**Background**

We build driverless vehicles for plants that make large cylindrical vessels. Today these move between stations by overhead crane, which blocks the hall. We want a heavy-duty cradle transport AGV: it drives under a vessel that lies on trestles, raises it, carries it and sets it down on other trestles. We expect to build 40 a year, with details adapted to each order. It is a middle-priced industrial machine: cost matters, but less than uptime.

**Goals**

- Carry 5,000 kg, half on each of the vessel's two support bands.
- Lift travel 100 mm, done within 15 s.
- Travel laden at 0.5 m/s or more, lengthwise and sideways, and turn on the spot.
- Climb and hold on a 3% ramp.
- Stop within 10 mm of a station mark.
- Work an eight-hour shift on one charge, driving for a third of it.
- No single failure or loss of power may drop the load. One person must be able to set it down without power.

**Constraints**

- Vessel: 1.7 m diameter. Support bands 300 mm wide, centres 2.6 m apart. On the trestles its lowest line is 530 mm above the floor.
- At least 30 mm of clearance when driving in, and 30 mm off the trestles when raised.
- The trestles leave a lane 1.7 m wide. Stations take a vehicle up to 3.6 m long.
- Dry halls, with dips and crowns of up to 10 mm under the vehicle.
- Magnetic tape and radio tags are already in the floors; chargers give 48 V.
- For delivery it hangs on M24 eye bolts from a 2.5 t crane.
- People work nearby: ISO 3691-4 applies.
- The maker has the usual resources of a special-vehicle builder: machining, plate and sheet work, welding, painting and electrical assembly, with outside suppliers for castings, mouldings, gears, heat treatment, hydraulics and electronics.

The designer's answer:

**Under a vessel at 530 mm**

The height decides most of this vehicle. The vessel's lowest line lies 530 mm up, and with 100 mm of lift I want about half the stroke below it and half above. So the lowered cradle arc bottoms at 481 mm: 49 mm free on the way in, 51 mm off the trestles when raised. A 10 mm floor error leaves 39 and 41. Running gear, frame and lift must all fit below that.

I allow 1,995 kg for the vehicle, so the gross weight is 6,995 × 9.81 = 68.6 kN. Each cradle takes 24.5 kN.

Four steered, driven wheels would give full mobility, but each would carry 17.2 kN, and more on an uneven floor. A 250 × 90 polyurethane tyre is good for 1,400 kg, or 13.7 kN, and larger wheels take height I don't have. Mecanum wheels put the same load on narrow rollers. I separate the jobs instead: four swivel casters carry, and two sprung, steered wheels drive.

Each caster has four 180 mm wheels side by side, which turn at different speeds as it swivels. With 6.5 kN on each drive wheel, the casters share 55.6 kN, or 13.9 kN each on a flat floor. On a twisted floor the stiff frame could stand on one diagonal, with 27.8 kN per caster. With the drive wheels over a dip it is (68.6 − 2 × 4.4)/2 = 29.9. So all four casters are rated for 3,400 kg, or 33.4 kN, which leaves a tenth for the estimated weights. Polyurethane wheels for that would have to be 47 mm wide instead of 35, and would swing into the side plates. The treads are therefore cast nylon on steel cores, which is louder and harder on the floor.

**Grip without carrying the load**

Each drive hangs in a welded swing arm, pivoted 490 mm from the steering axis and sprung 775 mm from the pivot. Two springs of 9 mm wire give 1.7 kN each. That is 2 × 1.68 × 775/490 = 5.3 kN at the wheel, and the module's own weight brings it to about 6.5. The arm swings 1.75° each way, which is 15 mm at the wheel.

A 3% ramp takes 68.6 × 0.03 × 0.125/2 = 129 N m per wheel. Rolling resistance, assumed at 1.5%, adds 64. A 4.8 N m motor through 70:1 at 90% gives 302 N m; the reducer limits this to 260 rated. At 3,000 rpm the wheel runs at 0.56 m/s. The 5 N m motor brake holds 350 N m before friction helps.

The reducer sits inside a hollow spindle, so motor, reducer and wheel stay short enough to steer as one. Two 130 × 180 taper bearings take the wheel loads. A splined cap passes only torque to the hub; its 0.4 mm of play keeps reducer and hub bearings from fighting.

For steering, 1.27 N m × 35 × 123/20 at 88% gives 240 N m. The tyre's scrub on the spot is near 0.6 × 6,500 × 0.0225 = 88 N m. A quarter turn takes just over a second. A slip ring in the slewing bearing carries the leads, so no cable twists.

**Lifting from a low deck**

A scissor lift that starts at 10° needs 24.5/tan 10° = 139 kN of horizontal push per cradle. Four screw jacks would hold by themselves, but need shafts through the battery and drive bays, or four synchronised motors. Hydraulic cylinders can hang down inside the frame, with only their head flanges above its pads.

Each cradle has two 50 mm cylinders. At 10 MPa they give 2 × 1,963 × 10 = 39 kN. Four pistons at 10 mm/s need 4.7 l/min, which a 1.5 kW, 48 V pack supplies. A flow divider splits it between the cradles. The two cylinders of a cradle share one line, so they can't fight each other, but they can't keep it level either.

Two 60 mm posts in bronze bushes do that. If the brakes fall in during sideways travel at 0.9 m/s², 2,500 kg about 0.90 m above the joint puts 2.0 kN m on the pair. One M20 screw at about 180 kN preload keeps each post's shoulder closed to about 1.7 kN m, against 1.0.

The posts tilt only 1.9 mrad in their bushes. With 24.5 kN on the middle of an 800 mm span, the 25 mm beam plate alone would turn 17 mrad at its ends. A web on edge, 140 mm deep, keeps that to 0.9 at most and dips through a slot in the deck.

Two poppets in series hold each cradle, and each cylinder has a burst valve. A spring-return knob behind an end door lowers the cradle without power. For maintenance, screw-in struts hold an unloaded cradle 77 mm up.

**A frame cut from plate**

At 40 a year, tooling for castings or pressings doesn't pay. The frame is laser-cut plate, slotted together and MIG welded: S355 for the load path, S235 for floors and skins. Two 12 mm main beams cross the four inner bulkheads in half laps. Over the casters, such a lap leaves 82 mm of beam height. There, 24.5 kN × 135 mm on both bare beams gives 123 MPa, before counting the caster pads and the full-height side plates. On one diagonal a single beam could take it all: 246 MPa, against a yield of 355. Fatigue at the laps, with casters trailing inward, must be worked out before release.

Welding distorts, so the seats for casters, cylinders and guides are faced afterwards. The deck window is 160 mm wide, which leaves 9 mm beside the 142 mm cylinder seat for the cutter. Hubs, spindles and posts are turned and ground. Bearings, reducers, motors, casters and hydraulics are bought.

**Power, sensing and stopping**

A 48 V, 100 Ah battery lies in the centre. Driving laden takes about 1.03 kN × 0.56 m/s/0.7 = 0.82 kW. For a third of eight hours that is 2.2 kWh; with 200 W for electronics the shift needs 3.8 of 4.8 kWh.

Scanners in two opposite corners look all round. A scanner stop brakes at 0.5 m/s², over 0.56²/(2 × 0.5) = 0.31 m, and cuts the valve supply at once. Four stop buttons also open the contactors. Track sensors under all four sides and tag readers at the ends find the station.

Cables run in trays along the sides, through grommets in the bulkheads. Hoses are clamped to a main beam, away from the end electronics.

**Building and servicing it**

The frame is welded, machined and painted first. Cylinders and guides go in, then casters and complete drive modules from below. Battery, pump and switchgear follow from above and the end electronics through the openings in the end panels, then doors and hatches, and last the lift beams and cradles. Drives and controllers are reached through the end doors; isolator and key switch sit in a side window, reachable under a load.

**Check against the brief**

- Payload: lift met, with 39 kN for 24.5 plus the beam. Caster load is met on paper, with 29.9 kN on the worst floor against 33.4; its sharing is still to be tested.
- Lift: met, 100 mm in 10 s.
- Clearances: met at the worst floor, with 39 mm under the vessel's lowest line, 35 mm at the upper edges of the arc and 41 mm off the trestles. Running in 10 mm off centre leaves 31 mm at those edges; tracking must be proved.
- Speed and ramp: met on paper, 0.56 m/s and 193 of 260 N m.
- Turning on the spot: to be tested. Swinging the loaded casters round takes an estimated 5.1 kN m times the friction coefficient. The drives give 3.4 rated, so above about 0.65 they start on peak torque.
- 10 mm dips: the wheels follow. Their load falls to about 4.4 kN, so a downhill stop needs a friction coefficient of 0.52; to be tested. With less, the ramp needs gentler braking and longer scanner fields.
- 10 mm stopping accuracy: to be tested.
- Shift: to be tested. The sum leaves a fifth of the battery, but its rolling resistance is assumed.
- Size: met, 3,258 × 1,525 mm over the scanner guards.
- People nearby: open. The lane leaves 87 mm a side, where ISO 3691-4 asks for 0.5 m or a hazard zone; the buyer must be asked to mark one.
- Support bands: met. The cradles are 241 mm wide at 2,590 mm centres and lie inside the bands by 24 mm.
- Crane: met at the estimated 1,995 kg, but the cradles cover the M24 points and must come off first.
- Dropped load and hand lowering: provided for, and to be proved with the ISO 3691-4 tests. A leak that draws just under 4 l/min through each burst valve would let a cradle sink at 34 mm/s; they need a lower setting, and hand lowering needs the change named below.
- Tape, tags and 48 V chargers: provided for, with track sensors, tag readers and a charging plate in one side.
- Cost: not costed. Uptime isn't estimated either.

One more weak spot is 2.5 t on one cradle alone. With the casters trailing inward it tips with 24.5 × 0.235 = 5.8 kN m, against about 7.0 from the vehicle's weight, less what the drive wheels carry. Hand lowering can bring this about, since each cradle has its own knob, at its own end. If the far end does lift, its drive wheel hangs free after 15 mm and stops pushing. Then 19.6 × 1.06 − 6.5 × 0.24 = 19.2 kN m stand against the 5.8, so the vehicle can rock but not go over. With a 10 mm crown under the far drive wheel, 2.1 × 1.88 = 3.9 kN m of the 7.0 go, and it does rock. Hand lowering must be changed to let both cradles down together.

design.py (build123d, millimetres) builds the pieces and their assembly, and ends with product, the parts list, where each made piece names the folder of its shop programs. Its other words: bodies: what moves as one, the first standing still; joins: how the copies of a body hold; joints: a tree, each at 0 in the pose drawn; stops: copies that meet at the end of a range; couples: gears, screws, belts and cables; rolls: how it runs on the floor; springs: their two ends; cables: drawn only; order: each copy with the way it comes from, and how far; show: about six seconds of the product at work; along: threaded on before the wire is fixed; carries: the load of its use; yearly: how many are made in a year; spec: the ratings, loads, sizes and flows of such a product; drives: what moves each axis; tools: tool points with their payload. Part 1 of 4:

FILE: design.py
"""Heavy-duty cradle transport AGV, 5 t: two lifting saddles on a welded chassis, two sprung steered drives, four casters.

It works in dry halls. x runs across the vehicle, y along it, z up. The front faces -y; the rear half is the front half turned about z.
"""

from collections import defaultdict
from functools import cache
from math import acos, cos, degrees, pi, radians, sin, sqrt, tan

from build123d import *


# ---------------------------------------------------------------- Sizes

EDGE = 0.5  # lead-in chamfer of turned and bored faces
PLAY = 0.5  # at each side of a piece that drops in between two others
SLIP, LARGE_SLIP = 0.04, 0.1  # a pilot is this much under its bore; the second for large ones
DOWEL_GRIP, DOWEL_SLIP = 0.03, 0.25  # a dowel's hole is reamed this much under in one piece, and over in the other
POST_FLOAT = 1  # round the spigots of the posts, which line up in their bushes before their screws are tightened
SPOT_FACE = 2  # milled off a seat after welding
PITCH = {3: 0.5, 4: 0.7, 5: 0.8, 6: 1, 8: 1.25, 10: 1.5, 12: 1.75, 16: 2, 20: 2.5, 24: 3}
CLEARANCE = {3: 3.4, 4: 4.5, 5: 5.5, 6: 6.6, 8: 9, 10: 11, 12: 13.5, 16: 17.5, 20: 22}
COUNTERSINK = {3: 6.8, 6: 13.5, 8: 18}  # ISO 10642 heads
SKIN, PANEL, SHEET, STRIP, WEB, SLAB, THICK, PAD = 3, 4, 5, 8, 12, 15, 20, 25  # stock thicknesses


def grid(dx, dy, x=0, y=0):
    """The corners of a rectangle about (x, y); two points if dx or dy is 0."""
    return list(dict.fromkeys((x + i * dx / 2, y + j * dy / 2) for j in (-1, 1) for i in (-1, 1)))


def ring(d, count, start=0, x=0, y=0):
    """Points spaced evenly on a bolt circle."""
    return [(x + d / 2 * cos(a), y + d / 2 * sin(a)) for a in (radians(start + k * 360 / count) for k in range(count))]


END_Y, SIDE_X, DECK_Z, CORNER_R = 1600, 750, 430, 50
TOP_Z = DECK_Z - SHEET
SKIRT_Z, APRON_Z, SILL_Z = 40, 104, 162  # lower edges of skirt, end panel and side panel
SKIRT_X, SKIRT_Y, APRON_X = 700, 1565, 697
RETURN_Y = 1490  # seam of end panel and side panel
BAND_Z, BAND_SLOPE, BAND_BEND = 372, 40, 8
BAND_LENGTH = (DECK_Z - BAND_Z) / sin(radians(BAND_SLOPE))
BAND = Plane((0, -END_Y, BAND_Z), (1, 0, 0), (0, -sin(radians(BAND_SLOPE)), cos(radians(BAND_SLOPE))))
END_FACE = Plane.XZ.offset(END_Y)
SEAM, PANEL_R = 2, 14
DOOR_W, DOOR_H, DOOR_Z, HINGE_X = 460, 244, 240, 611
HINGE_SIZE, HINGE_T, HINGE_Y, DOOR_SWING = 28, 4, (-65, 65), 120
LEAF_HOLES = grid(0, 15, 9.5)
PULL_X, PULL_CUT = -382, (24, 60)  # from the hinge line
LOCK_X, LOCK_D, LOCK_FLATS, CAM_SQUARE = -429, 16, 14, 5.5
CAM_DEPTH = SKIN + SHEET + 0.8  # room for paint and welding behind the frame
STAY_X, STAY_FOOT, STAY_EYE = -250, (330, -1582), (24, 16, 9)  # the stays' eyes on door and floor: width, height, the hole's height
COVER_W, COVER_H, COVER_Z = 244, 160, 277
COVER_HOLES = grid(196, 142) + grid(0, 142)
FRAME_W = 320  # frame behind the cover: the doors' stop and the locks' keeper
LAMP_Z, LAMP_D, RECESS_H, RECESS_W, RECESS_BACK = 268, 64, 124, 56, 21
BUTTONS, BUTTON_PLATE_D, BUTTON_PLATE_T = grid(1334, 0, 0, 45), 76, 2
BUTTON_HOLES, BUTTON_CUT = grid(62, 0), 22.3  # IEC 60947-5-1 panel hole
GRILLE_AT, GRILLE_SIZE, GRILLE_T, GRILLE_HOLES = (0, 45), 52, 6, grid(41, 41)
GRILLE_DISH, GRILLE_SEAT, GRILLE_WINDOW, GRILLE_WINDOWS = (42, 1), (37, 2), 12, ring(21, 4, 45)
SOUNDER_D = 30

# Scanner corner, in the frame of its 45 degree wall: x along the wall, y up, z outward
NOTCH_X = 620
WALL = Plane((NOTCH_X, -END_Y, 0), (1, 1, 0), (1, -1, 0))
WALL_END_Y = END_Y - (SKIRT_X - NOTCH_X)
SCANNER_ALONG, SCANNER_OUT, SCANNER_W, SCANNER_BACK = 80, 62, 80, 8
SCANNER_Z = (55, 84, 112, 137, 160)  # head, housing, its two steps, top
BRACKET_HOLES, SCANNER_HOLES, SCANNER_PLUG_Z = grid(36, 0, 0, 149), grid(26, 0, 35, 99), 126
SMALL_HOLE, CABLE_HOLE = 20, 60

# Deck
HATCH_SEAM_Y, HATCH_GAP = 480, 1
GRIP = (58, 16)
CENTRE_GRIPS, END_GRIPS = grid(352, 340, 376), grid(0, 344, 376, 816) + [(552, 512)]
HATCH_SCREW_X, CENTRE_SCREW_Y, END_SCREW_Y = (484, 720), 430, (545, 1090)
LIFT_HATCH_W, LEDGE_SCREW, LEDGE_SCREW_X = 315, 18, (60, 255)
DECK_WINDOW, DECK_WINDOW_R = (1240, 160), 75  # under the saddle: the cutter that faces the seats passes with 9 to spare
EYE_X = 658

# Frame
BEAM_X, BELLY_Z, LAP_Z = 460, 60, 330
END_BULKHEAD_Y, LIFT_BULKHEAD_Y, CENTRE_BULKHEAD_Y = 1430, 1160, 260
INNER_X, WEB_TOP, BAY_X = SKIRT_X - STRIP, TOP_Z - STRIP, BEAM_X - WEB / 2
FLANGE_W, LEDGE_W, SEAM_BAR_H = 70, 60, 40
PORT_Z = 300  # of the grommets
TRUNK_HOLE, INNER_HOLE, PUMP_HOLE = (650, PORT_Z), (405, PORT_Z), (325, PORT_Z)
MOTOR_HOLE = (-135, 265)  # its cables pass under the keel web
VALVE_AT, VALVE_BOSS, VALVE_HOLES, VALVE_THREAD = (-120, 180), (100, 28), grid(76, 52, -14), 15  # on the end bulkhead; its ports stand through a slot
BEAM_HOLE, ISOLATOR_HOLE = (-600, PORT_Z), (-440, PORT_Z)
HOSE_D, HOSE_PITCH, HOSE_CLAMP_Y, HOSE_CLAMP_Z = 12, 18, (0, 520, 900), 335
TRAY_Z, TRAY_W, TRAY_LIP = 258, 80, 22
SIDE_PORT, SIDE_PORT_D, SIDE_PORT_HOLES = (-600, 105), 44, grid(160, 0)  # for the charging plate and the antenna
TOW_HOLE, TOW_HOLE_D = (1390, 75), 26  # for a shackle
BAY_CENTRE, BAY_EDGE, MOUNT_HOLES, MOUNT_H = (322, -520), 215, grid(180, 380), 20
AUX_CENTRE, AUX_HOLES = (BAY_CENTRE[0], -850), grid(104, 0)
FLOOR_Z = BELLY_Z + STRIP

# Controls, recessed in a window of each long side
CONTROL_PITCH, CONTROL_Z, CONTROL_PORT_D, CONTROL_HOLES = 100, 360, 50, [(-28, -28), (28, 28)]
CONTROL_PORTS = [(ISOLATOR_HOLE[0] - k * CONTROL_PITCH, CONTROL_Z) for k in range(3)]
WINDOW_AT, WINDOW = CONTROL_PORTS[1], (3 * CONTROL_PITCH, 88)
WINDOW_SILL = CONTROL_Z - WINDOW[1] / 2

# Casters
CASTER_X, CASTER_Y, CASTER_H, CASTER_R, CASTER_TRAIL = 485, 1150, 225, 90, 90
CASTER_WHEEL_W, CASTER_WHEELS = 35, (-65.5, -29.5, 29.5, 65.5)
CASTER_PLATE, CASTER_HOLES = (255, 200, 12), grid(210, 160)  # standard extra-heavy top plate
CASTER_ROOM, CASTER_PAD, CASTER_PAD_Z = 210, (130, 103), CASTER_H - SPOT_FACE  # from the swivel's axis: free all round, and the pad's inner and side edges
CROWN, CROWN_RELIEF = 170, 10  # an arch is flat this far from the axis and lies this much behind the pad's face, so the face mill runs out freely

# Saddle and lift beam
SADDLE_Y = (END_BULKHEAD_Y + LIFT_BULKHEAD_Y) / 2
STROKE = 100
FOOT_X, FOOT_W, FOOT_Z = (350, 610), 200, DECK_Z + 3
BEAM_Z, BEAM_W, BOX_TOP = FOOT_Z + SLAB, 210, 518
BOX_X = (305, FOOT_X[1] - WEB)  # its end plate stands back between the cheeks, 48 from the eye bolt's axis
TIP_X, SADDLE_TOP, ARC_R, ARC_CHORD = 685, 578, 850, 790
SHOULDER_X, CHEEK_X, CHEEK_END = 405, (352, 420), 622
RIB_PITCH = (TIP_X - SHOULDER_X - WEB) / 2
SADDLE_BOLTS, SADDLE_DOWEL = grid(120, 116, 512), (500, 58)
CHEEK_CORNER = 10
KEEL_WEB, KEEL_GAP = (600, STROKE + 40), 3  # length and depth, and the gap at each side of it in the deck
KEEL_ROOT = 25  # radius in which the web runs out toward each foot

# Cylinders and guides
CYLINDER_X, POST_X, LIFT_PAD_Z = 400, 545, 400
SEAT_Z, POST_Z = LIFT_PAD_Z - SPOT_FACE, FOOT_Z + SPOT_FACE  # the faced seats in pad and foot
CYLINDER_SEAT, HOUSING_SEAT, FOOT_SEAT = 142, 130, 90
FOOT_HOLES = grid(0, 150, POST_X)  # for the fixture
BARREL_D, BARREL_LENGTH, CYLINDER_FLANGE, CYLINDER_HOLES = 63, 190, (110, 20), grid(70, 80)
LIFT_PAD_EDGE = CYLINDER_X - CYLINDER_FLANGE[0] / 2 + 5  # the flange overhangs it, so its ports lie in the open
THRUST_WASHER, THRUST_SEAT, SPHERICAL_WASHER = (22, 38, 1.5), 38.5, (17, 30, 9.5)  # bore, outside and height
ROD_SHIM = (16.5, 32, 0.8)  # under the screw's head; its thickness is chosen to leave 0.2 of end play
ROD_SCREW, ROD_FLOAT = (16, 50, 12, 18), 2  # ISO 7379: shoulder and thread, each with its length; the beam floats this far each way on it
ROD_HOLE = ROD_SCREW[0] + 2 * ROD_FLOAT
POST_D, POST_LENGTH, POST_SPIGOT, POST_THREAD = 60, 240, 30, 40
CHROME_FIT = 0.28  # ground this much under. After hard chrome it can tilt 1.9 mrad in its bushes; the laden beam's ends turn 0.9 at most
POST = [(POST_D - CHROME_FIT, -POST_LENGTH, 0), (POST_SPIGOT - SLIP, 0, 12)]
COLLAR_D, COLLAR_T, COLLAR_HOLES, COLLAR_THREAD, COLLAR_ROOM = 76, 10, ring(40, 3), 18, 10
HOUSING_D, HOUSING_HOLES = 86, ring(106, 4, 45)
HOUSING_TOP = POST_Z - SEAT_Z
HOUSING_END = HOUSING_TOP - POST_LENGTH + STROKE
HOUSING = [(HOUSING_D - 2, HOUSING_END, -PAD), (HOUSING_D - SLIP, -PAD, 0), (126, 0, 14), (HOUSING_D - 2, 14, HOUSING_TOP)]
BUSH_D, BUSH_LENGTH, WIPER_H = 70, 30, 7
BUSH_SEATS = HOUSING_END + BUSH_LENGTH + 1, HOUSING_TOP - BUSH_LENGTH - WIPER_H - 1
HOUSING_BORE = [(BUSH_D, HOUSING_END, BUSH_SEATS[0]), (POST_D + 4, *BUSH_SEATS), (BUSH_D, BUSH_SEATS[1], HOUSING_TOP)]
COLLAR_Z, SWITCH_TAB_Y, SWITCH_LENGTH = POST_Z - POST_LENGTH - COLLAR_T / 2, 56, 50
SWITCH_Z = (COLLAR_Z, COLLAR_Z + STROKE - 4)  # the upper one stays under the housing
STRUT = [(24, -20, -6), (19.5, -6, 0), (28, 0, 170)]  # thread, relief and body: the saddle rests on it 77 up
STRUT_HOLDER, STRUT_THREADS, STRUT_HOLDER_AT = (40, 82), [(0, 31), (0, 62)], (10, -1570, APRON_Z + SHEET)

# Drive module, about its steering axis: the motor lies toward +x, the steering gear toward +y
DRIVE_X, DRIVE_Y, WHEEL_R, TREAD_W = -90, 820, 125, 90
TRACTION_RATIO, STEERING_RATIO = 70, 35
AXLE = Plane((0, 0, WHEEL_R), (0, -1, 0), (-1, 0, 0))  # z runs from the motor to the cap, y is up
UPRIGHT_Z, UPRIGHT_W, UPRIGHT_BORE = -84, 200, 124
UPRIGHT_SEAT, UPRIGHT_SKIM, FIXTURE_HOLES = 184, (PAD - THICK) / 2, grid(116, 0, 0, 100)  # faced on both sides, held by these holes
SPINDLE_HOLES, SPINDLE_COUNTERBORE = ring(160, 8, 22.5), (14.5, 8.5)
MOTOR_HOLES, MOTOR_FACE = ring(145, 4, 45), -96  # 130 servo flange: pilot 110, bolt circle 145, shaft 22
CONE_SEAT, CUP_SEAT = 129.97, 179.96  # g6 and N7, for 32926 taper roller bearings: the cones stand still and slide on, the cups turn
SPINDLE = [(UPRIGHT_BORE - LARGE_SLIP, -70, -64), (180, -64, -52), (150, -52, -37), (CONE_SEAT, -37, 31), (126.5, 31, 35), (130, 35, 46)]
SPINDLE_BORE = [(112, -70, 46)]
LOCK_NUT, NUT_PITCH, SPANNER_HOLES, NUT_SET_SCREWS = [(155, 0, 10.5)], 2, ring(143, 4), ring(143, 2, 45)
CONE_SPACER, CONE_SPACER_BORE = [(142, -6, 4)], [(130.2, -6, 4)]
TYRE_BORE, TYRE_GRIP, BAND_T = 210, 0.25, 5  # press-on tyre 250 x 90
HUB = [(TYRE_BORE + 2 * BAND_T, -50, -TREAD_W / 2), (TYRE_BORE + TYRE_GRIP, -TREAD_W / 2, 56)]
HUB_BORE = [(CUP_SEAT, -50, -5), (168, -5, 3), (CUP_SEAT, 3, 56)]
SPLINE, SPLINE_PLAY = (8, 46, 54, 9), 0.4  # ISO 14: teeth, root, tip and width. The play takes up the offset of hub and reducer
CAP = [(80, 41, 47.5), (CUP_SEAT - LARGE_SLIP, 47.5, 56), (208, 56, 66)]
CAP_BORE = [(SPLINE[1] + SPLINE_PLAY, 41, 59), (62, 59, 66)]  # the spline, and the seat of an end seal 62 x 7
HUB_LEAD_IN = 1.5  # takes the O-ring and the shaft seal
O_RING_GROOVE = (176, 50, 53.4)  # for a 2.5 cord, squeezed 20%
CAP_HOLES, HUB_THREAD = ring(196, 12), 13
TURNTABLE_Z, TURNTABLE_T, TURNTABLE_SEAT, TURNTABLE_BORE, RING_THREAD = 274, 22, 244, 150, 13  # its thickness at the faced seat
GUSSET_Y, GUSSET_SIZE = 82, (56, 76)
RING_Z = TURNTABLE_Z + TURNTABLE_T
MODULE, RING_TEETH, PINION_TEETH, BACKLASH = 2.5, 123, 20, 0.15
PINION_Y = MODULE * (RING_TEETH + PINION_TEETH) / 2
INNER_RING_HOLES, OUTER_RING_HOLES, RING_PILOT = ring(196, 12), ring(272, 12, 15), 246
STEER_PILOT, STEER_HOLES = 80, ring(100, 4, 45)
STEER_MOTOR_FACE, STEER_MOTOR_HOLES = -102, ring(70, 4, 45)  # 60 servo flange: pilot 50, bolt circle 70, shaft 14
PINION = [(38, 10, 26), (MODULE * (PINION_TEETH + 2), 26, 52)]
PINION_BORE, KEY_W, KEY_Z, KEYWAY_TO = [(20, 10, 52)], 6, (15, 47), 12.8  # DIN 6885
RACE_H, SPRUNG_Z, RING_SEAT = 35, RING_Z + 40, 302
SLIP_RING_EAR = (-158, 0)

# Swing arm, in the same frame: its pivot lies toward the vehicle's middle, its springs toward the end
PIVOT_Y, PIVOT_Z, SWING = 490, 120, 1.75  # the wheel travels 15 each way
ARM_X, ARM_PLATE_Y, ARM_PLATE_Z = 239, (-175, 215), SPRUNG_Z - SPOT_FACE
ARM_TUBE, ARM_TUBE_WALL, ARM_TUBE_AT = 80, 5, (410, 140)
SPRING_Y, SEAT_BAR_W, SEAT_BAR_Z = -285, 70, 213
SPRINGS, SPRING_Z = grid(380, 0, 0, SPRING_Y), SEAT_BAR_Z + SLAB
SPRING_D, SPRING_WIRE, SPRING_FREE, SPRING_FITTED, SPRING_COILS = 70, 9, 167, 127, 7  # 1.7 kN each; with its own weight the wheel presses down with 6.5 kN
SLEEVE, SLEEVE_BORE = [(36, 1 - SLAB, 0), (50, 0, 14)], [(28, 1 - SLAB, 14)]
SPRING_CAP, SPRING_CAP_BORE = [(50, -14, 0), (SPRING_D, 0, 6)], [(16.5, -14, 6)]
ROD_LENGTH, STOP_WASHER = 260, (17, 50, 3)
RAIL_SIZE, RAIL_Z = (530, 90), WEB_TOP - THICK
PIVOT_D, PIVOT_BEARING = 25, (42, 20, 16, 35.5)  # GE 25: outside, widths of ball and race, sphere
PIVOT_PIN, PIVOT_THREAD, PIVOT_WASHER = [(40, -8, 0), (30, 0, 18), (PIVOT_D - 0.02, 18, 37.5)], 20, 4
PIVOT_X = ARM_X + PIVOT_PIN[2][1] + PIVOT_BEARING[1] / 2
BLOCK_H, BLOCK_BACK = 100, DRIVE_Y - CENTRE_BULKHEAD_Y - WEB / 2 - PIVOT_Y
BLOCK_SEAT, BLOCK_BORE, BLOCK_SCREWS, BLOCK_THREAD = (PIVOT_BEARING[0] - 0.03, (PAD + PIVOT_BEARING[2]) / 2), 36, (-30, 30), 26

# Electrics
BACKPLATE, BACKPLATE_X, BACKPLATE_HOLES, STANDOFF = (400, 220), 385, grid(370, 190), 15
LARGE_EARS, SMALL_EARS = grid(186, 0), grid(126, 0)
DRIVE_SLOTS, CONTROL_SLOTS = ((-85, 0), (105, 0), (105, 82)), ((-85, 48), (105, 48))
DIN_RAIL_Y, DIN_RAIL_HOLES = -52, grid(300, 0)
BOARD, BOARD_HOLES, BOARD_STANDOFF = (160, 100, 1.6), grid(150, 90), 40
BOARD_PLUGS = {"left lamp": (-60, 38), "first valve": (-37, 38), "sounder": (-14, 38), "pack valve": (12, 38), "second valve": (37, 38), "right lamp": (60, 38),
               "pressure": (-55, -38), "raised": (-28, -38), "lowered": (-4, -38), "valve supply": (24, -38), "bus": (55, -38)}
TRACK_Y, TRACK_HOLES, TRACK_SCREWS, TRACK_PLUG = 1500, grid(170, 0, 0, 24), grid(110, 0, 0, 62), (0, -1520)
TAG_READER, TAG_AT, TAG_HOLES = (80, 80, 30), (150, -1490), grid(0, 64)
HOOD_T, HOOD_LENGTH, HOOD_Y, HOOD_Z, HOOD_SCREW_Z, HOOD_PITCH = 1.5, 490, -516, (225, 345, 372), 360, 170
POWER_PLATE, SWITCHGEAR_X, SWITCHGEAR_PITCH, SWITCHGEAR_EARS = (210, 460), 42, 84, grid(66, 0)
POST_Y, POST_TOP = 20, 70  # terminal posts of the switchgear
BATTERY, STRAP_Y, STRAP_W, STRAP_SCREW_X = (600, 420, 220), (-130, 130), 50, 328
BATTERY_STOP, BATTERY_LEAD_IN, BATTERY_STOPS = (30, 55), (12, 36), (480, 120)  # width and height; its slope; their spacing on the long and short sides
STRAP_PAD, STRAP_Z = (540, 46, 3), BATTERY[2] + 2.5  # the strap squeezes its pad by a sixth


# ---------------------------------------------------------------- Features that many pieces share

CUT = Mode.SUBTRACT
UPWARD = (Align.CENTER, Align.CENTER, Align.MIN)


def holes(d, points):
    """Round holes in the sketch."""
    with Locations(*points):
        Circle(d / 2, mode=CUT)


def patch(x0, x1, y0, y1, r=0, mode=Mode.ADD):
    """A rectangle in the sketch, between its edges."""
    with Locations(((x0 + x1) / 2, (y0 + y1) / 2)):
        RectangleRounded(abs(x1 - x0), abs(y1 - y0), r, mode=mode) if r else Rectangle(abs(x1 - x0), abs(y1 - y0), mode=mode)


def outline(*points, mode=Mode.ADD):
    """A polygon in the sketch, drawn either way round."""
    area = sum(a[0] * b[1] - a[1] * b[0] for a, b in zip(points, points[1:] + points[:1]))
    return Polygon(*(points if area > 0 else points[::-1]), align=None, mode=mode)


def corners(sketch, *points):
    """The sketch's vertices at these points."""
    return [sketch.vertices().sort_by_distance(p)[0] for p in points]


def block(x0, x1, y0, y1, z0, z1, mode=Mode.ADD):
    with Locations(((x0 + x1) / 2, (y0 + y1) / 2, (z0 + z1) / 2)):
        Box(abs(x1 - x0), abs(y1 - y0), abs(z1 - z0), mode=mode)


def bosses(d, z0, z1, points=((0, 0),), mode=Mode.ADD, on=Plane.XY):
    """Cylinders along the plane's z; bores with mode CUT."""
    with Locations(*(on.location * Pos(x, y, min(z0, z1)) for x, y in points)):
        Cylinder(d / 2, abs(z1 - z0), align=UPWARD, mode=mode)


def tapped(size, z, depth, points=((0, 0),)):
    """Blind threads from the face at z, drilled three pitches deeper. A negative depth runs down."""
    bosses(size, z, z + depth, points, CUT)
    bosses(round(size - PITCH[size] + 0.01, 1), z, z + depth * (1 + 3 * PITCH[size] / abs(depth)), points, CUT)


def sunk(d, mouth, z, points):
    """Through holes with a 90 degree mouth in the face at z."""
    with Locations(*((x, y, z) for x, y in points)):
        CounterSinkHole(d / 2, mouth / 2, counter_sink_angle=90)


def seats(d, z, points):
    """Bored or reamed holes with their lead-in."""
    sunk(d, d + 2 * EDGE, z, points)


def stepped(steps, inside=False, edge=EDGE):
    """(radius, z) along a turned outside or bore of steps (diameter, from, to), its proud corners chamfered."""
    sign, points = -1 if inside else 1, []
    for k, (d, z0, z1) in enumerate(steps):
        before, after = (not 0 <= n < len(steps) or sign * (d - steps[n][0]) > 2.5 * edge for n in (k - 1, k + 1))
        points += [(d / 2 - sign * edge, z0), (d / 2, z0 + edge)] if before else [(d / 2, z0)]
        points += [(d / 2, z1 - edge), (d / 2 - sign * edge, z1)] if after else [(d / 2, z1)]
    return points


def half_section(points):
    with BuildSketch(Plane.XZ) as sketch:
        outline(*points)
    return sketch.sketch


def turned(outside, bore=None, lead_in=EDGE):
    """Revolves a stepped outside and bore about z."""
    inner = stepped(bore, True, lead_in) if bore else [(0, outside[0][1]), (0, outside[-1][2])]
    revolve(half_section(stepped(outside) + inner[::-1]), Axis.Z)


def folded(points, thickness, plane, radius=None):
    """The section of a bent sheet: its points lie on one face, and the metal is on their left."""
    radius, path = radius or thickness, [Vector(p) for p in points]
    ways = [(b - a).normalized() for a, b in zip(path, path[1:])]
    lefts = [Vector(-w.Y, w.X) for w in ways]
    other = [p + (a + b) * (thickness / (1 + a.dot(b))) for p, a, b in zip(path, lefts[:1] + lefts, lefts + lefts[-1:])]
    with BuildSketch(plane) as sketch:
        outline(*((p.X, p.Y) for p in path + other[::-1]))
        for near, far, a, b in zip(path[1:], other[1:], ways, ways[1:]):
            inner, outer = (far, near) if a.cross(b).Z > 0 else (near, far)
            fillet(corners(sketch, outer), radius + thickness)
            fillet(corners(sketch, inner), radius)
    return sketch.sketch


def cut_teeth(teeth, z0, z1, first_tooth=0):
    """Cuts the gaps of a 20 degree involute gear between z0 and z1."""
    pitch_r, pressure = MODULE * teeth / 2, radians(20)
    base_r, root_r, tip_r = pitch_r * cos(pressure), pitch_r - 1.25 * MODULE, pitch_r + MODULE + 0.5
    involute = lambda a: tan(a) - a
    half_gap = lambda r: (pi * MODULE / 2 + BACKLASH) / (2 * pitch_r) - involute(pressure) + involute(acos(min(base_r / r, 1)))
    at = lambda r, side: (r * cos(half_gap(r)), side * r * sin(half_gap(r)))
    foot_r = max(base_r, root_r)
    with BuildSketch() as gap:
        with BuildLine():
            for side in (-1, 1):
                ThreePointArc(at(foot_r, side), at(pitch_r + MODULE / 5, side), at(tip_r, side))
            Polyline(*dict.fromkeys((at(foot_r, -1), at(root_r, -1), at(root_r, 1), at(foot_r, 1))))
            Line(at(tip_r, -1), at(tip_r, 1))
        make_face()
    cutter = extrude(gap.sketch, z1 - z0, dir=(0, 0, 1), mode=Mode.PRIVATE)
    with Locations((0, 0, z0)), PolarLocations(0, teeth, first_tooth + 180 / teeth):
        add(cutter, mode=CUT)


def shifted(points, x=0, y=0):
    return [(a + x, b + y) for a, b in points]


def both_sides(point):
    return [(-point[0], point[1]), point]


# ---------------------------------------------------------------- Frame


HOSE_CLAMP_THREADS = [(y, HOSE_CLAMP_Z) for y in HOSE_CLAMP_Y]
HOOD_THREADS = [(HOOD_Y + k * HOOD_PITCH, HOOD_SCREW_Z) for k in (-1, 0, 1)]


def caster_arch(at, half):
    """A caster swings under this arch. Its pad, of this half width, is welded into the crown."""
    crown = CASTER_PAD_Z + CROWN_RELIEF
    flank = [(CASTER_ROOM, 0), (CASTER_ROOM, 140), (CROWN, crown), (half + PLAY, crown), (half + PLAY, CASTER_PAD_Z + PAD)]
    outline(*shifted(flank + [(-x, z) for x, z in flank[::-1]], at), mode=CUT)


@cache
def make_main_beam():
    end, lap = END_BULKHEAD_Y - WEB / 2, WEB / 2 + 0.2
    with BuildPart() as beam:
        with BuildSketch():
            patch(0, end, BELLY_Z, WEB_TOP)
            patch(LIFT_BULKHEAD_Y, end, LIFT_PAD_Z - PAD, WEB_TOP, mode=CUT)
            for y in (CENTRE_BULKHEAD_Y, LIFT_BULKHEAD_Y):
                patch(y - lap, y + lap, LAP_Z, WEB_TOP, mode=CUT)
            caster_arch(CASTER_Y, CASTER_PAD[1])
            mirror(about=Plane.YZ)
            holes(CABLE_HOLE, [BEAM_HOLE, ISOLATOR_HOLE])
            holes(6, HOSE_CLAMP_THREADS + HOOD_THREADS)
        extrude(amount=WEB)
    return beam.part


def bulkhead(top):
    """The outline that all cross members share, with the holes of both cable trunks."""
    patch(-INNER_X, INNER_X, BELLY_Z, top)
    holes(CABLE_HOLE, both_sides(TRUNK_HOLE))


def half_laps():
    for x in (-BEAM_X, BEAM_X):
        patch(x - WEB / 2 - 0.2, x + WEB / 2 + 0.2, BELLY_Z, LAP_Z, mode=CUT)


BACKPLATE_STUDS = [p for x in (-BACKPLATE_X, BACKPLATE_X) for p in shifted(BACKPLATE_HOLES, x, DOOR_Z)]
BOARD_STUDS, VALVE_SCREWS = shifted(BOARD_HOLES, 0, COVER_Z), shifted(VALVE_HOLES, *VALVE_AT)


@cache
def make_end_bulkhead():
    with BuildPart() as plate:
        with BuildSketch():
            bulkhead(WEB_TOP)
            holes(CABLE_HOLE, [MOTOR_HOLE])
            with Locations(VALVE_AT):
                SlotOverall(*(size + 2 * PLAY for size in VALVE_BOSS), mode=CUT)
            holes(CLEARANCE[6], VALVE_SCREWS)
            holes(6, BACKPLATE_STUDS)
            holes(3, BOARD_STUDS)
        extrude(amount=WEB)
    return plate.part


@cache
def make_lift_bulkhead():
    with BuildPart() as plate:
        with BuildSketch():
            bulkhead(WEB_TOP)
            half_laps()
            for side in (-1, 1):
                patch(side * CASTER_X, side * SKIRT_X, 0, CASTER_PAD_Z + PAD, mode=CUT)
                caster_arch(side * CASTER_X, CASTER_PAD[0])
            holes(CABLE_HOLE, [MOTOR_HOLE, *both_sides(INNER_HOLE)])
            patch(-200, 200, 110, 210, 40, CUT)
        extrude(amount=WEB)
    return plate.part


PIVOT_SCREWS = [(DRIVE_X + side * PIVOT_X, PIVOT_Z + z) for side in (-1, 1) for z in BLOCK_SCREWS]


@cache
def make_centre_bulkhead():
    with BuildPart() as plate:
        with BuildSketch():
            bulkhead(TOP_Z)
            half_laps()
            for x in (-BEAM_X, BEAM_X):
                patch(x - FLANGE_W / 2 - PLAY, x + FLANGE_W / 2 + PLAY, WEB_TOP, TOP_Z, mode=CUT)
            holes(CABLE_HOLE, [*both_sides(INNER_HOLE), PUMP_HOLE])
            holes(CLEARANCE[12], PIVOT_SCREWS)
            patch(-250, 250, 210, 360, 40, CUT)
        extrude(amount=WEB)
    return plate.part


CONTROL_THREADS = [p for port in CONTROL_PORTS for p in shifted(CONTROL_HOLES, *port)]


@cache
def make_side_plate():
    """Its lower edge is the recessed skirt. The front end stops short for the scanner."""
    bay = END_BULKHEAD_Y + WEB / 2
    with BuildPart() as plate:
        with BuildSketch():
            patch(-bay, bay, SKIRT_Z, TOP_Z)
            patch(-WALL_END_Y, SKIRT_Y, SKIRT_Z, SILL_Z)
            patch(0, END_Y - SKIN, APRON_Z, SILL_Z)
            holes(SIDE_PORT_D, [SIDE_PORT])
            holes(6, shifted(SIDE_PORT_HOLES, *SIDE_PORT))
            holes(CONTROL_PORT_D, CONTROL_PORTS)
            holes(5, CONTROL_THREADS)
            holes(TOW_HOLE_D, both_sides(TOW_HOLE))
            with Locations(*TRACK_SCREWS):
                SlotOverall(16, 5.8, rotation=90, mode=CUT)
        extrude(amount=STRIP)
    return plate.part


HATCH_SCREW_Y = [side * y for side in (-1, 1) for y in (CENTRE_SCREW_Y, *END_SCREW_Y)]
FLANGE_THREADS = [(HATCH_SCREW_X[0] - BEAM_X, y) for y in HATCH_SCREW_Y]
WELD_NUTS = [(HATCH_SCREW_X[1], y) for y in HATCH_SCREW_Y]
LEDGE_THREADS = [p for x in LEDGE_SCREW_X for p in both_sides((x, LEDGE_SCREW))]


@cache
def make_beam_flange():
    with BuildPart() as flange:
        with BuildSketch():
            Rectangle(FLANGE_W, 2 * (LIFT_BULKHEAD_Y - LEDGE_W / 2 - PLAY))
            holes(6, FLANGE_THREADS)
        extrude(amount=STRIP)
    return flange.part


@cache
def make_ledge():
    with BuildPart() as ledge:
        with BuildSketch():
            Rectangle(2 * (INNER_X - PLAY), LEDGE_W)
            holes(6, LEDGE_THREADS)
        extrude(amount=STRIP)
    return ledge.part


@cache
def make_cross_bar():
    """Under the seam of centre and end hatches, from beam to beam."""
    with BuildPart() as bar:
        with BuildSketch():
            patch(-BAY_X, BAY_X, TOP_Z - SEAM_BAR_H, TOP_Z)
            for side in (-1, 1):
                patch(side * (BEAM_X - FLANGE_W / 2 - PLAY), side * BAY_X, WEB_TOP, TOP_Z, mode=CUT)
        extrude(amount=THICK)
    return bar.part


RAIL_EDGE = LIFT_BULKHEAD_Y - WEB / 2 - RAIL_SIZE[1]


@cache
def make_seam_bar():
    """Under the seam of the end hatches, from the cross bar to the drive rail."""
    with BuildPart() as bar:
        with BuildSketch():
            patch(-RAIL_EDGE, -HATCH_SEAM_Y - THICK / 2, TOP_Z - SEAM_BAR_H, TOP_Z)
        extrude(amount=THICK)
    return bar.part


LIFT_PAD_THREADS = shifted(CYLINDER_HOLES, CYLINDER_X) + shifted(HOUSING_HOLES, POST_X)
LIFT_PAD_SEATS = [(CYLINDER_X, CYLINDER_SEAT, BARREL_D), (POST_X, HOUSING_SEAT, HOUSING_D)]
BOSS = [(35.5, -12, 0), (46, 0, TOP_Z - LIFT_PAD_Z)]


@cache
def make_lift_pad():
    half = (END_BULKHEAD_Y - LIFT_BULKHEAD_Y - WEB) / 2
    with BuildPart() as pad:
        with BuildSketch():
            patch(LIFT_PAD_EDGE, INNER_X, -half, half)
            holes(BOSS[0][0] + 0.5, [(EYE_X, 0)])
            holes(10, LIFT_PAD_THREADS)
        extrude(amount=PAD)
        for x, seat, bore in LIFT_PAD_SEATS:
            bosses(seat, PAD - SPOT_FACE, PAD, [(x, 0)], CUT)
            seats(bore, PAD - SPOT_FACE, [(x, 0)])
    return pad.part


@cache
def make_lifting_boss():
    """Takes an M24 eye bolt, DIN 580, when the vehicle is craned with its saddles off, or a service strut under the raised saddle."""
    with BuildPart() as boss:
        turned(BOSS)
        bosses(24, BOSS[0][1], BOSS[1][2], mode=CUT)
    return boss.part


@cache
def make_caster_pad():
    """Drawn with its underside up, as it is faced. The stop collar passes in a notch; with one in each edge, the pad fits every corner."""
    inner, half = CASTER_PAD
    with BuildPart() as pad:
        with BuildSketch():
            patch(-inner, INNER_X - CASTER_X, -half, half)
            holes(16, CASTER_HOLES)
            holes(COLLAR_D + 2 * COLLAR_ROOM, grid(0, 2 * (SADDLE_Y - CASTER_Y), POST_X - CASTER_X))
        extrude(amount=PAD)
        block(-inner, inner, -half, half, PAD - SPOT_FACE, PAD, CUT)
    return pad.part


@cache
def make_drive_rail():
    """In the drive module's frame. It holds the spring rods, and is the arm's bump stop."""
    length, width = RAIL_SIZE
    with BuildPart() as rail:
        with BuildSketch():
            patch(-length / 2, length / 2, DRIVE_Y - RAIL_EDGE - width, DRIVE_Y - RAIL_EDGE)
            holes(16, SPRINGS)
        extrude(amount=THICK)
    return rail.part


STRAP_THREADS = [p for y in STRAP_Y for p in grid(2 * STRAP_SCREW_X, 0, 0, y)]


@cache
def make_battery_floor():
    with BuildPart() as floor:
        with BuildSketch():
            RectangleRounded(2 * BAY_X, 2 * (CENTRE_BULKHEAD_Y - WEB / 2), 12)
            holes(8, STRAP_THREADS)
        extrude(amount=STRIP)
    return floor.part


@cache
def make_battery_stop():
    """Eight of them stand on edge round the battery, and their slopes lead it into its nest."""
    (width, height), (run, drop) = BATTERY_STOP, BATTERY_LEAD_IN
    with BuildPart() as stop:
        with BuildSketch():
            outline((0, 0), (width, 0), (width, height), (run, height), (0, height - drop))
        extrude(amount=WEB)
    return stop.part


@cache
def make_bay_floor():
    """Beside each drive: the front one carries the hydraulics, the rear one the switchgear."""
    with BuildPart() as floor:
        with BuildSketch():
            patch(BAY_EDGE, BAY_X, -LIFT_BULKHEAD_Y + WEB / 2, -CENTRE_BULKHEAD_Y - WEB / 2, 12)
            patch(CASTER_X - CASTER_ROOM, INNER_X, -END_Y, CASTER_ROOM - CASTER_Y, 20, CUT)
            holes(8, shifted(MOUNT_HOLES, *BAY_CENTRE))
            holes(6, shifted(AUX_HOLES, *AUX_CENTRE))
        extrude(amount=STRIP)
    return floor.part


def tray(length):
    with BuildPart() as channel:
        extrude(folded([(-TRAY_W, TRAY_LIP), (-TRAY_W, 0), (0, 0), (0, TRAY_LIP)], SKIN, Plane.XZ), length / 2, both=True)
    return channel.part


@cache
def make_long_tray():
    return tray(LIFT_BULKHEAD_Y - CENTRE_BULKHEAD_Y - WEB)


@cache
def make_short_tray():
    return tray(2 * CENTRE_BULKHEAD_Y - WEB)


SWITCH_THREADS = [(POST_X, z) for z in SWITCH_Z]


@cache
def make_switch_tab():
    with BuildPart() as tab:
        with BuildSketch() as sketch:
            patch(BEAM_X + WEB / 2, POST_X + 25, SWITCH_Z[0] - 22, SWITCH_Z[1] + 22)
            fillet(sketch.vertices().group_by(Axis.X)[-1], 10)
            holes(12, SWITCH_THREADS)
        extrude(amount=STRIP)
    return tab.part


# ---------------------------------------------------------------- Skin

SENSOR_THREADS = shifted(TRACK_HOLES, 0, -TRACK_Y) + shifted(TAG_HOLES, *TAG_AT)


@cache
def make_end_floor():
    front, back, wall_x = -END_Y + SKIN, -END_BULKHEAD_Y - WEB / 2, NOTCH_X + SKIN - SHEET * sqrt(2)
    with BuildPart() as floor:
        with BuildSketch():
            outline((-INNER_X, front), (wall_x, front), (INNER_X, front + INNER_X - wall_x), (INNER_X, back), (-INNER_X, back))
            holes(SMALL_HOLE, [TRACK_PLUG, TAG_AT])
            holes(5, SENSOR_THREADS)
        extrude(amount=SHEET)
    return floor.part


@cache
def make_end_skirt():
    with BuildPart() as skirt:
        with BuildSketch():
            patch(-INNER_X, NOTCH_X + END_Y - SKIRT_Y - SHEET / sqrt(2), SKIRT_Z, APRON_Z)
        extrude(amount=SHEET)
    return skirt.part


@cache
def make_scanner_wall():
    end = (SKIRT_X - NOTCH_X) * sqrt(2) - SHEET
    with BuildPart() as wall:
        with BuildSketch():
            patch(SKIN / sqrt(2), end, APRON_Z, SILL_Z)
            patch((END_Y - SKIRT_Y) * sqrt(2), end, SKIRT_Z, APRON_Z)
            holes(SMALL_HOLE, [(SCANNER_ALONG, SCANNER_PLUG_Z)])
            holes(5, shifted(BRACKET_HOLES, SCANNER_ALONG))
        extrude(amount=SHEET)
    return wall.part


@cache
def make_scanner_shelf():
    """Guards the scanner's head from below."""
    nose_r, flank, reach = SCANNER_W / 2 + 2, radians(18), 238
    plan = lambda along, out: tuple(WALL.from_local_coords((SCANNER_ALONG + along, 0, out)))[:2]
    apex = SCANNER_OUT + nose_r / sin(flank)
    with BuildPart() as shelf:
        with BuildSketch() as sketch:
            outline(plan(0, apex), plan(-reach * tan(flank), apex - reach), plan(reach * tan(flank), apex - reach))
            fillet(corners(sketch, plan(0, apex)), nose_r)
            outline((0, -SKIRT_Y), (NOTCH_X + END_Y - SKIRT_Y, -SKIRT_Y), (SKIRT_X, -WALL_END_Y), (SKIRT_X, 0), (0, 0), mode=CUT)
            with Locations((652, -1583)):
                SlotOverall(28, 10, rotation=degrees(flank) - 45, mode=CUT)
        extrude(amount=WEB)
    return shelf.part


@cache
def make_corner_plate():
    # Closes each corner from below
    corner = (SIDE_X - SKIN, -END_Y + SKIN)
    with BuildPart() as plate:
        with BuildSketch() as sketch:
            outline((NOTCH_X - 4, corner[1]), corner, (corner[0], -RETURN_Y), (INNER_X, -RETURN_Y), (INNER_X, -WALL_END_Y + 4), (NOTCH_X - 4, corner[1] + 5))
            fillet(corners(sketch, corner), CORNER_R - SKIN)
        extrude(amount=SKIN)
    return plate.part


@cache
def make_side_panel():
    with BuildPart() as panel:
        extrude(folded([(SKIRT_X, SILL_Z), (SIDE_X, SILL_Z), (SIDE_X, TOP_Z), (SKIRT_X, TOP_Z)], SKIN, Plane.XZ), RETURN_Y, both=True)
        bosses(8, TOP_Z - SKIN, TOP_Z, WELD_NUTS, CUT)  # over M6 weld nuts
        with BuildSketch(Plane.YZ.offset(SIDE_X)):
            with Locations(WINDOW_AT):
                RectangleRounded(*WINDOW, PANEL_R)
        extrude(amount=-SKIN, mode=CUT)
    return panel.part


@cache
def make_window_liner():
    # Closes the recess of the controls between side plate and side panel
    half, high = WINDOW[0] / 2, TOP_Z - 2 * SKIN
    with BuildPart() as liner:
        extrude(folded([(half, high), (half, WINDOW_SILL), (-half, WINDOW_SILL), (-half, high)], SKIN, Plane.YZ), SIDE_X - SKIN - SKIRT_X)
    return liner.part


HINGE_THREADS = [p for y in HINGE_Y for hole in shifted(LEAF_HOLES, HINGE_X, DOOR_Z + y) for p in both_sides(hole)]


def corner_block():
    """The body's end as a solid: rounded corners, and a top that follows the underside of the band."""
    slope = tan(radians(BAND_SLOPE))
    under = lambda z: -END_Y + (z - BAND_Z + SHEET / cos(radians(BAND_SLOPE))) / slope
    lip = BAND_Z - SKIN / slope
    with BuildPart() as solid:
        with BuildSketch(Plane.XY.offset(APRON_Z)):
            RectangleRounded(2 * SIDE_X, 2 * END_Y, CORNER_R)
        extrude(amount=TOP_Z - APRON_Z)
        with BuildSketch(Plane.YZ) as side:
            outline((-END_Y - 1, 0), (-RETURN_Y, 0), (-RETURN_Y, TOP_Z), (under(TOP_Z), TOP_Z), (under(lip), lip), (-END_Y - 1, lip))
            fillet(corners(side, (under(TOP_Z), TOP_Z)), BAND_BEND)
        extrude(amount=SIDE_X + 1, both=True, mode=Mode.INTERSECT)
    return solid.part


@cache
def make_end_panel():
    walls = [face for face in corner_block().faces() if abs(face.normal_at().Z) < 0.01 and face.normal_at().Y < 0.5]
    with BuildPart() as panel:
        thicken(walls, -SKIN)
        block(NOTCH_X, SIDE_X, -END_Y, 0, APRON_Z, SILL_Z, CUT)
        block(-APRON_X, -SIDE_X, -END_Y, 0, APRON_Z, SILL_Z, CUT)
        for side in (-1, 1):
            block(side * (SIDE_X - RECESS_W), side * SIDE_X, -END_Y, -END_Y + RECESS_W, LAMP_Z - RECESS_H / 2, LAMP_Z + RECESS_H / 2, CUT)
        with BuildSketch(END_FACE):
            with Locations(*both_sides((HINGE_X - SEAM / 2 - DOOR_W / 2, DOOR_Z))):
                RectangleRounded(DOOR_W + 2 * SEAM, DOOR_H + 2 * SEAM, PANEL_R + SEAM)
            with Locations((0, COVER_Z)):
                RectangleRounded(COVER_W + 2 * SEAM, COVER_H + 2 * SEAM, PANEL_R + SEAM)
            with Locations(*HINGE_THREADS):
                Circle(1.5)
        extrude(amount=-SKIN, mode=CUT)
    return panel.part


@cache
def make_lamp_box():
    """The recess in a corner. z points out along the corner's diagonal from the centre of its radius."""
    inner_r, half = CORNER_R - SKIN, RECESS_H / 2
    apex = inner_r * sqrt(2)
    width = apex - RECESS_BACK - SKIN - 1
    with BuildPart() as box:
        extrude(folded([(half, apex), (half, RECESS_BACK), (-half, RECESS_BACK), (-half, apex)], SKIN, Plane.YZ), width, both=True)
        with BuildSketch(Plane.XZ) as plan:
            outline((-apex, 0), (apex, 0), (0, apex))
            fillet(corners(plan, (0, apex)), inner_r)
        extrude(amount=RECESS_H, both=True, mode=Mode.INTERSECT)
        bosses(16, RECESS_BACK - SKIN, RECESS_BACK, mode=CUT)
    return box.part


@cache
def make_cover_frame():
    with BuildPart() as frame:
        with BuildSketch():
            patch(-FRAME_W / 2, FRAME_W / 2, APRON_Z + SHEET + 1, DOOR_Z + DOOR_H / 2 + 4, 8)
            with Locations((0, COVER_Z)):
                RectangleRounded(COVER_W - 24, COVER_H - 38, 8, mode=CUT)
            holes(4, shifted(COVER_HOLES, 0, COVER_Z))
        extrude(amount=SHEET)
    return frame.part


BUTTON_THREADS = [p for button in BUTTONS for p in shifted(BUTTON_HOLES, *button)]


@cache
def make_end_deck():
    """The fixed deck round a saddle, bent down into the sloping band."""
    crease, ear = -END_Y + BAND_LENGTH * cos(radians(BAND_SLOPE)), CORNER_R / cos(radians(BAND_SLOPE))
    with BuildPart() as deck:
        extrude(folded([(-LIFT_BULKHEAD_Y - HATCH_GAP, DECK_Z), (crease, DECK_Z), (-END_Y, BAND_Z)], SHEET, Plane.YZ, BAND_BEND), SIDE_X, both=True)
        with BuildSketch(Plane.XY.offset(DECK_Z)):
            patch(-LIFT_HATCH_W - HATCH_GAP, LIFT_HATCH_W + HATCH_GAP, -END_BULKHEAD_Y - HATCH_GAP, 0)
            with Locations((0, -SADDLE_Y)):
                RectangleRounded(*DECK_WINDOW, DECK_WINDOW_R)
            with Locations(*both_sides((EYE_X, -SADDLE_Y))):
                Circle(15)
        extrude(amount=-SHEET, mode=CUT)
        with BuildSketch(BAND):
            for side in (-1, 1):
                patch(side * (SIDE_X - CORNER_R), side * SIDE_X, 0, ear)
            with Locations(*both_sides((SIDE_X - CORNER_R, ear))):
                Ellipse(CORNER_R, ear, mode=CUT)
        extrude(amount=-SHEET, mode=CUT)
        for d, points in ((34, BUTTONS), (4, BUTTON_THREADS), (SOUNDER_D + 0.5, [GRILLE_AT]), (3, shifted(GRILLE_HOLES, *GRILLE_AT))):
            bosses(d, -SHEET, 0, points, CUT, BAND)
    return deck.part


def hatch(x1, y0, y1, grips, screws, hand=1):
    """A deck plate from the centre seam outward, with its grip slots and countersunk holes."""
    with BuildPart() as plate:
        with BuildSketch():
            patch(hand * HATCH_GAP, hand * x1, y0 + HATCH_GAP, y1 - HATCH_GAP, 2)
            with Locations(*((hand * x, y) for x, y in grips)):
                SlotOverall(*GRIP, mode=CUT)
        extrude(amount=SHEET)
        sunk(CLEARANCE[6], COUNTERSINK[6], SHEET, [(hand * x, y) for x, y in screws])
    return plate.part


CENTRE_HATCH_SCREWS = [(x, y) for x in HATCH_SCREW_X for y in (-CENTRE_SCREW_Y, CENTRE_SCREW_Y)]
END_HATCH_SCREWS = [(x, y) for x in HATCH_SCREW_X for y in END_SCREW_Y]
LEFT_HATCH_SCREWS = [(-x, y) for x, y in END_HATCH_SCREWS]
LIFT_BAY = (END_BULKHEAD_Y - LIFT_BULKHEAD_Y) / 2  # from its middle to a bulkhead's
LIFT_HATCH_SCREWS = [(x, LIFT_BAY - LEDGE_SCREW) for x in LEDGE_SCREW_X]
LEFT_LIFT_HATCH_SCREWS = [(-x, y) for x, y in LIFT_HATCH_SCREWS]


@cache
def make_centre_hatch():
    return hatch(SIDE_X, -HATCH_SEAM_Y, HATCH_SEAM_Y, CENTRE_GRIPS, CENTRE_HATCH_SCREWS)


@cache
def make_right_hatch():
    return hatch(SIDE_X, HATCH_SEAM_Y, LIFT_BULKHEAD_Y, END_GRIPS, END_HATCH_SCREWS)


@cache
def make_left_hatch():
    return hatch(SIDE_X, HATCH_SEAM_Y, LIFT_BULKHEAD_Y, END_GRIPS, END_HATCH_SCREWS, hand=-1)


@cache
def make_lift_hatch():
    """A quarter of the cover under a saddle: it slides out beside the keel web. Its tongue covers the cylinder's hose ends."""
    with BuildPart() as plate:
        with BuildSketch():
            patch(HATCH_GAP, LIFT_HATCH_W - HATCH_GAP, HATCH_GAP, LIFT_BAY - HATCH_GAP, 2)
            patch(LIFT_HATCH_W / 2, FOOT_X[0] - HATCH_GAP, HATCH_GAP, DECK_WINDOW[1] / 2 - HATCH_GAP, 2)
            RectangleRounded(KEEL_WEB[0] + 2 * KEEL_ROOT, SLAB + 2 * KEEL_GAP, KEEL_GAP, mode=CUT)
            holes(28, [(LIFT_HATCH_W / 2, 80)])  # finger hole
        extrude(amount=SHEET)
        sunk(CLEARANCE[6], COUNTERSINK[6], SHEET, LIFT_HATCH_SCREWS)
    return plate.part


@cache
def make_left_lift_hatch():
    right = make_lift_hatch()
    with BuildPart() as plate:
        mirror(right, about=Plane.YZ)
    return plate.part

DOOR_THREADS = [(-x, y + at) for at in HINGE_Y for x, y in LEAF_HOLES]


@cache
def make_door():
    """Its origin lies on the hinge line."""
    with BuildPart() as door:
        with BuildSketch():
            patch(-SEAM / 2 - DOOR_W, -SEAM / 2, -DOOR_H / 2, DOOR_H / 2, PANEL_R)
            holes(3, DOOR_THREADS)
        extrude(amount=SKIN)
        with BuildSketch():
            with Locations((LOCK_X, 0)):
                Circle(LOCK_D / 2 + 0.15)
                Rectangle(LOCK_D + 1, LOCK_FLATS + 0.3, mode=Mode.INTERSECT)
            with Locations((PULL_X, 0)):
                RectangleRounded(*PULL_CUT, 1.5)
        extrude(amount=SKIN, mode=CUT)
    return door.part


@cache
def make_stay_eye():
    # On each door and on the floor behind it
    width, height, hole = STAY_EYE
    with BuildPart() as eye:
        with BuildSketch() as sketch:
            patch(-width / 2, width / 2, 0, height)
            fillet(sketch.vertices().group_by(Axis.Y)[-1], 7)
            holes(6, [(0, hole)])
        extrude(amount=SKIN)
    return eye.part


@cache
def make_lock_cam():
    # Turns behind the cover frame
    with BuildPart() as cam:
        with BuildSketch():
            SlotCenterPoint((-13.5, 0), (0, 0), 18)
            Rectangle(CAM_SQUARE + 0.2, CAM_SQUARE + 0.2, mode=CUT)
        extrude(amount=SKIN)
    return cam.part


@cache
def make_centre_cover():
    with BuildPart() as cover:
        with BuildSketch():
            RectangleRounded(COVER_W, COVER_H, PANEL_R)
            holes(CLEARANCE[4], COVER_HOLES)
        extrude(amount=SKIN)
    return cover.part


@cache
def make_button_plate():
    with BuildPart() as plate:
        with BuildSketch():
            Circle(BUTTON_PLATE_D / 2)
            holes(BUTTON_CUT, [(0, 0)])
            holes(CLEARANCE[4], BUTTON_HOLES)
        extrude(amount=BUTTON_PLATE_T)
    return plate.part


@cache
def make_grille():
    with BuildPart() as grille:
        with BuildSketch():
            RectangleRounded(GRILLE_SIZE, GRILLE_SIZE, 2)
            holes(GRILLE_WINDOW, GRILLE_WINDOWS)
        extrude(amount=GRILLE_T)
        bosses(GRILLE_DISH[0], GRILLE_T - GRILLE_DISH[1], GRILLE_T, mode=CUT)
        bosses(GRILLE_SEAT[0], 0, GRILLE_SEAT[1], mode=CUT)  # clamps the sounder's flange
        sunk(CLEARANCE[3], COUNTERSINK[3], GRILLE_T, GRILLE_HOLES)
    return grille.part


@cache
def make_scanner_bracket():
    half, low, high, reach = SCANNER_W / 2 + SKIN, SCANNER_Z[1] + 2, SCANNER_Z[4] - 2, SCANNER_OUT - 4
    with BuildPart() as bracket:
        extrude(folded([(-half, reach), (-half, 0), (half, 0), (half, reach)], SKIN, Plane.XZ.offset(-high)), high - low)
        with BuildSketch(Plane.ZY):
            outline((18, high), (reach, SCANNER_Z[2]), (reach, high))
            with Locations(*SCANNER_HOLES):
                Circle(CLEARANCE[4] / 2)
        extrude(amount=half, both=True, mode=CUT)
        bosses(CLEARANCE[5], 0, SKIN, BRACKET_HOLES, CUT)
        bosses(SMALL_HOLE + 8, 0, SKIN, [(0, SCANNER_PLUG_Z)], CUT)
    return bracket.part


# ---------------------------------------------------------------- Lift beam and saddle


@cache
def make_lift_beam():
    with BuildPart() as beam:
        with BuildSketch():
            Rectangle(2 * BOX_X[1], BEAM_W)
            holes(ROD_HOLE, both_sides((CYLINDER_X, 0)))
            holes(CLEARANCE[20], both_sides((POST_X, 0)))
        extrude(amount=PAD)
    return beam.part


@cache
def make_lift_foot():
    """Drawn with its underside up, as it is faced."""
    with BuildPart() as foot:
        with BuildSketch():
            patch(*FOOT_X, -FOOT_W / 2, FOOT_W / 2, 8)
            holes(ROD_HOLE, [(CYLINDER_X, 0)])
            holes(CLEARANCE[8], FOOT_HOLES)
        extrude(amount=SLAB)
        for x, seat in ((CYLINDER_X, THRUST_SEAT), (POST_X, FOOT_SEAT)):
            bosses(seat, SLAB - SPOT_FACE, SLAB, [(x, 0)], CUT)
        seats(POST_SPIGOT + POST_FLOAT, SLAB - SPOT_FACE, [(POST_X, 0)])
    return foot.part


@cache
def make_keel_web():
    """On edge under the beam, from foot to foot: it keeps the laden beam from bending the posts over in their bushes.
    At full lift its lower edge is still 22 under the deck, so it stays in its slot."""
    length, depth = KEEL_WEB
    with BuildPart() as web:
        with BuildSketch() as sketch:
            patch(-FOOT_X[0], FOOT_X[0], FOOT_Z, BEAM_Z)
            patch(-length / 2, length / 2, BEAM_Z - depth, BEAM_Z)
            fillet(corners(sketch, *both_sides((length / 2, FOOT_Z))), KEEL_ROOT)
            fillet(corners(sketch, *both_sides((length / 2, BEAM_Z - depth))), KEEL_GAP)
        extrude(amount=SLAB)
    return web.part


@cache
def make_box_top():
    with BuildPart() as top:
        with BuildSketch():
            patch(*BOX_X, -BEAM_W / 2, BEAM_W / 2)
            holes(36, [(CYLINDER_X, 0), (POST_X, 0)])  # for the screws of rod and post
            holes(16, SADDLE_BOLTS)
        extrude(amount=THICK)
        seats(16 - DOWEL_GRIP, THICK, [SADDLE_DOWEL])
    return top.part


@cache
def make_box_cheek():
    with BuildPart() as cheek:
        with BuildSketch() as sketch:
            outline((CHEEK_X[0], BEAM_Z), (CHEEK_END, BEAM_Z), (CHEEK_END, BOX_TOP - SEAM), (CHEEK_X[1], BOX_TOP - SEAM))
            chamfer(corners(sketch, (CHEEK_END, BOX_TOP - SEAM)), CHEEK_CORNER)
        extrude(amount=SLAB)
    return cheek.part


def flat_bar(length, width, thickness):
    with BuildPart() as bar:
        Box(length, width, thickness, align=(Align.CENTER, Align.MIN, Align.MIN))
    return bar.part


@cache
def make_box_end():
    return flat_bar(BEAM_W, BOX_TOP - BEAM_Z - 8, WEB)


@cache
def make_box_step():
    return flat_bar(BEAM_W, BOX_TOP - THICK - BEAM_Z - PAD, WEB)


SADDLE_W = BEAM_W + 2 * PLAY  # between the saddle's sides, which straddle the lift beam
SHOULDER_DOWEL = (SADDLE_DOWEL[0], -SADDLE_DOWEL[1])
ARC_CENTRE_Z = SADDLE_TOP + sqrt(ARC_R ** 2 - (ARC_CHORD / 2) ** 2)


@cache
def make_saddle_side():
    with BuildPart() as side:
        with BuildSketch():
            outline((0, BEAM_Z), (CHEEK_X[0] - 1.5 * SEAM, BEAM_Z), (CHEEK_X[1] - SEAM / 2, BOX_TOP), (TIP_X, BOX_TOP), (TIP_X, SADDLE_TOP), (0, SADDLE_TOP))
            mirror(about=Plane.YZ)
            holes(2 * ARC_R, [(0, ARC_CENTRE_Z)])
        extrude(amount=SLAB)
    return side.part


@cache
def make_shoulder_plate():
    """Drawn with its underside up, as it is reamed."""
    with BuildPart() as plate:
        with BuildSketch():
            patch(SHOULDER_X, TIP_X, -SADDLE_W / 2, SADDLE_W / 2)
            holes(CLEARANCE[16], SADDLE_BOLTS)
        extrude(amount=WEB)
        seats(16 + DOWEL_SLIP, WEB, [SHOULDER_DOWEL])
    return plate.part


@cache
def make_cross_rib():
    return flat_bar(SADDLE_W, SADDLE_TOP - BOX_TOP - WEB, WEB)


@cache
def make_long_rib():
    return flat_bar(RIB_PITCH - WEB, SADDLE_TOP - BOX_TOP - WEB, SLAB)


BEARER = (200, 15, SHEET)


@cache
def make_bearer():
    # Inside the shallow middle of each saddle side; it lies on the lift beam, which so shares the load
    return flat_bar(*BEARER)


# ---------------------------------------------------------------- Guides


@cache
def make_guide_post():
    with BuildPart() as post:
        turned(POST)
        tapped(20, POST[-1][2], -POST_THREAD)
        tapped(8, POST[0][1], COLLAR_THREAD, COLLAR_HOLES)
    return post.part


@cache
def make_guide_housing():
    with BuildPart() as housing:
        turned(HOUSING, HOUSING_BORE)
        bosses(CLEARANCE[10], *HOUSING[2][1:], HOUSING_HOLES, CUT)
    return housing.part


@cache
def make_stop_collar():
    """Drawn with its underside up, as it is countersunk."""
    with BuildPart() as collar:
        bosses(COLLAR_D, 0, COLLAR_T)
        sunk(CLEARANCE[8], COUNTERSINK[8], COLLAR_T, COLLAR_HOLES)
    return collar.part


@cache
def make_service_strut():
    """For work under a raised saddle, a pair is screwed into the lifting bosses from the vehicle's sides, and the saddle's tips are lowered onto them."""
    with BuildPart() as strut:
        turned(STRUT)
    return strut.part


@cache
def make_strut_holder():
    """The struts are kept in it, behind the right door."""
    width, height = STRUT_HOLDER
    with BuildPart() as holder:
        with BuildSketch() as sketch:
            patch(-width / 2, width / 2, 0, height)
            fillet(sketch.vertices().group_by(Axis.Y)[-1], 10)
            holes(STRUT[0][0], STRUT_THREADS)
        extrude(amount=SLAB)
    return holder.part


# ---------------------------------------------------------------- Drive module

EAR_THREAD = (-SLIP_RING_EAR[0], SLIP_RING_EAR[1])


@cache
def make_sprung_plate():
    """Drawn with its underside up, as the slewing ring's seat is faced."""
    with BuildPart() as plate:
        with BuildSketch():
            patch(-ARM_X, ARM_X, *ARM_PLATE_Y)
            holes(RING_PILOT + 0.5, [(0, 0)])
            holes(CLEARANCE[10], OUTER_RING_HOLES)
            holes(12, [(0, PINION_Y)])
            holes(6, [EAR_THREAD])
        extrude(amount=SLAB)
        bosses(RING_SEAT, SLAB - SPOT_FACE, SLAB, mode=CUT)
    return plate.part


def arm_height(y, z, swing):
    """How high a point of the arm lies when the wheel has swung up by this angle."""
    return PIVOT_Z + (PIVOT_Y - y) * sin(radians(swing)) + (z - PIVOT_Z) * cos(radians(swing))
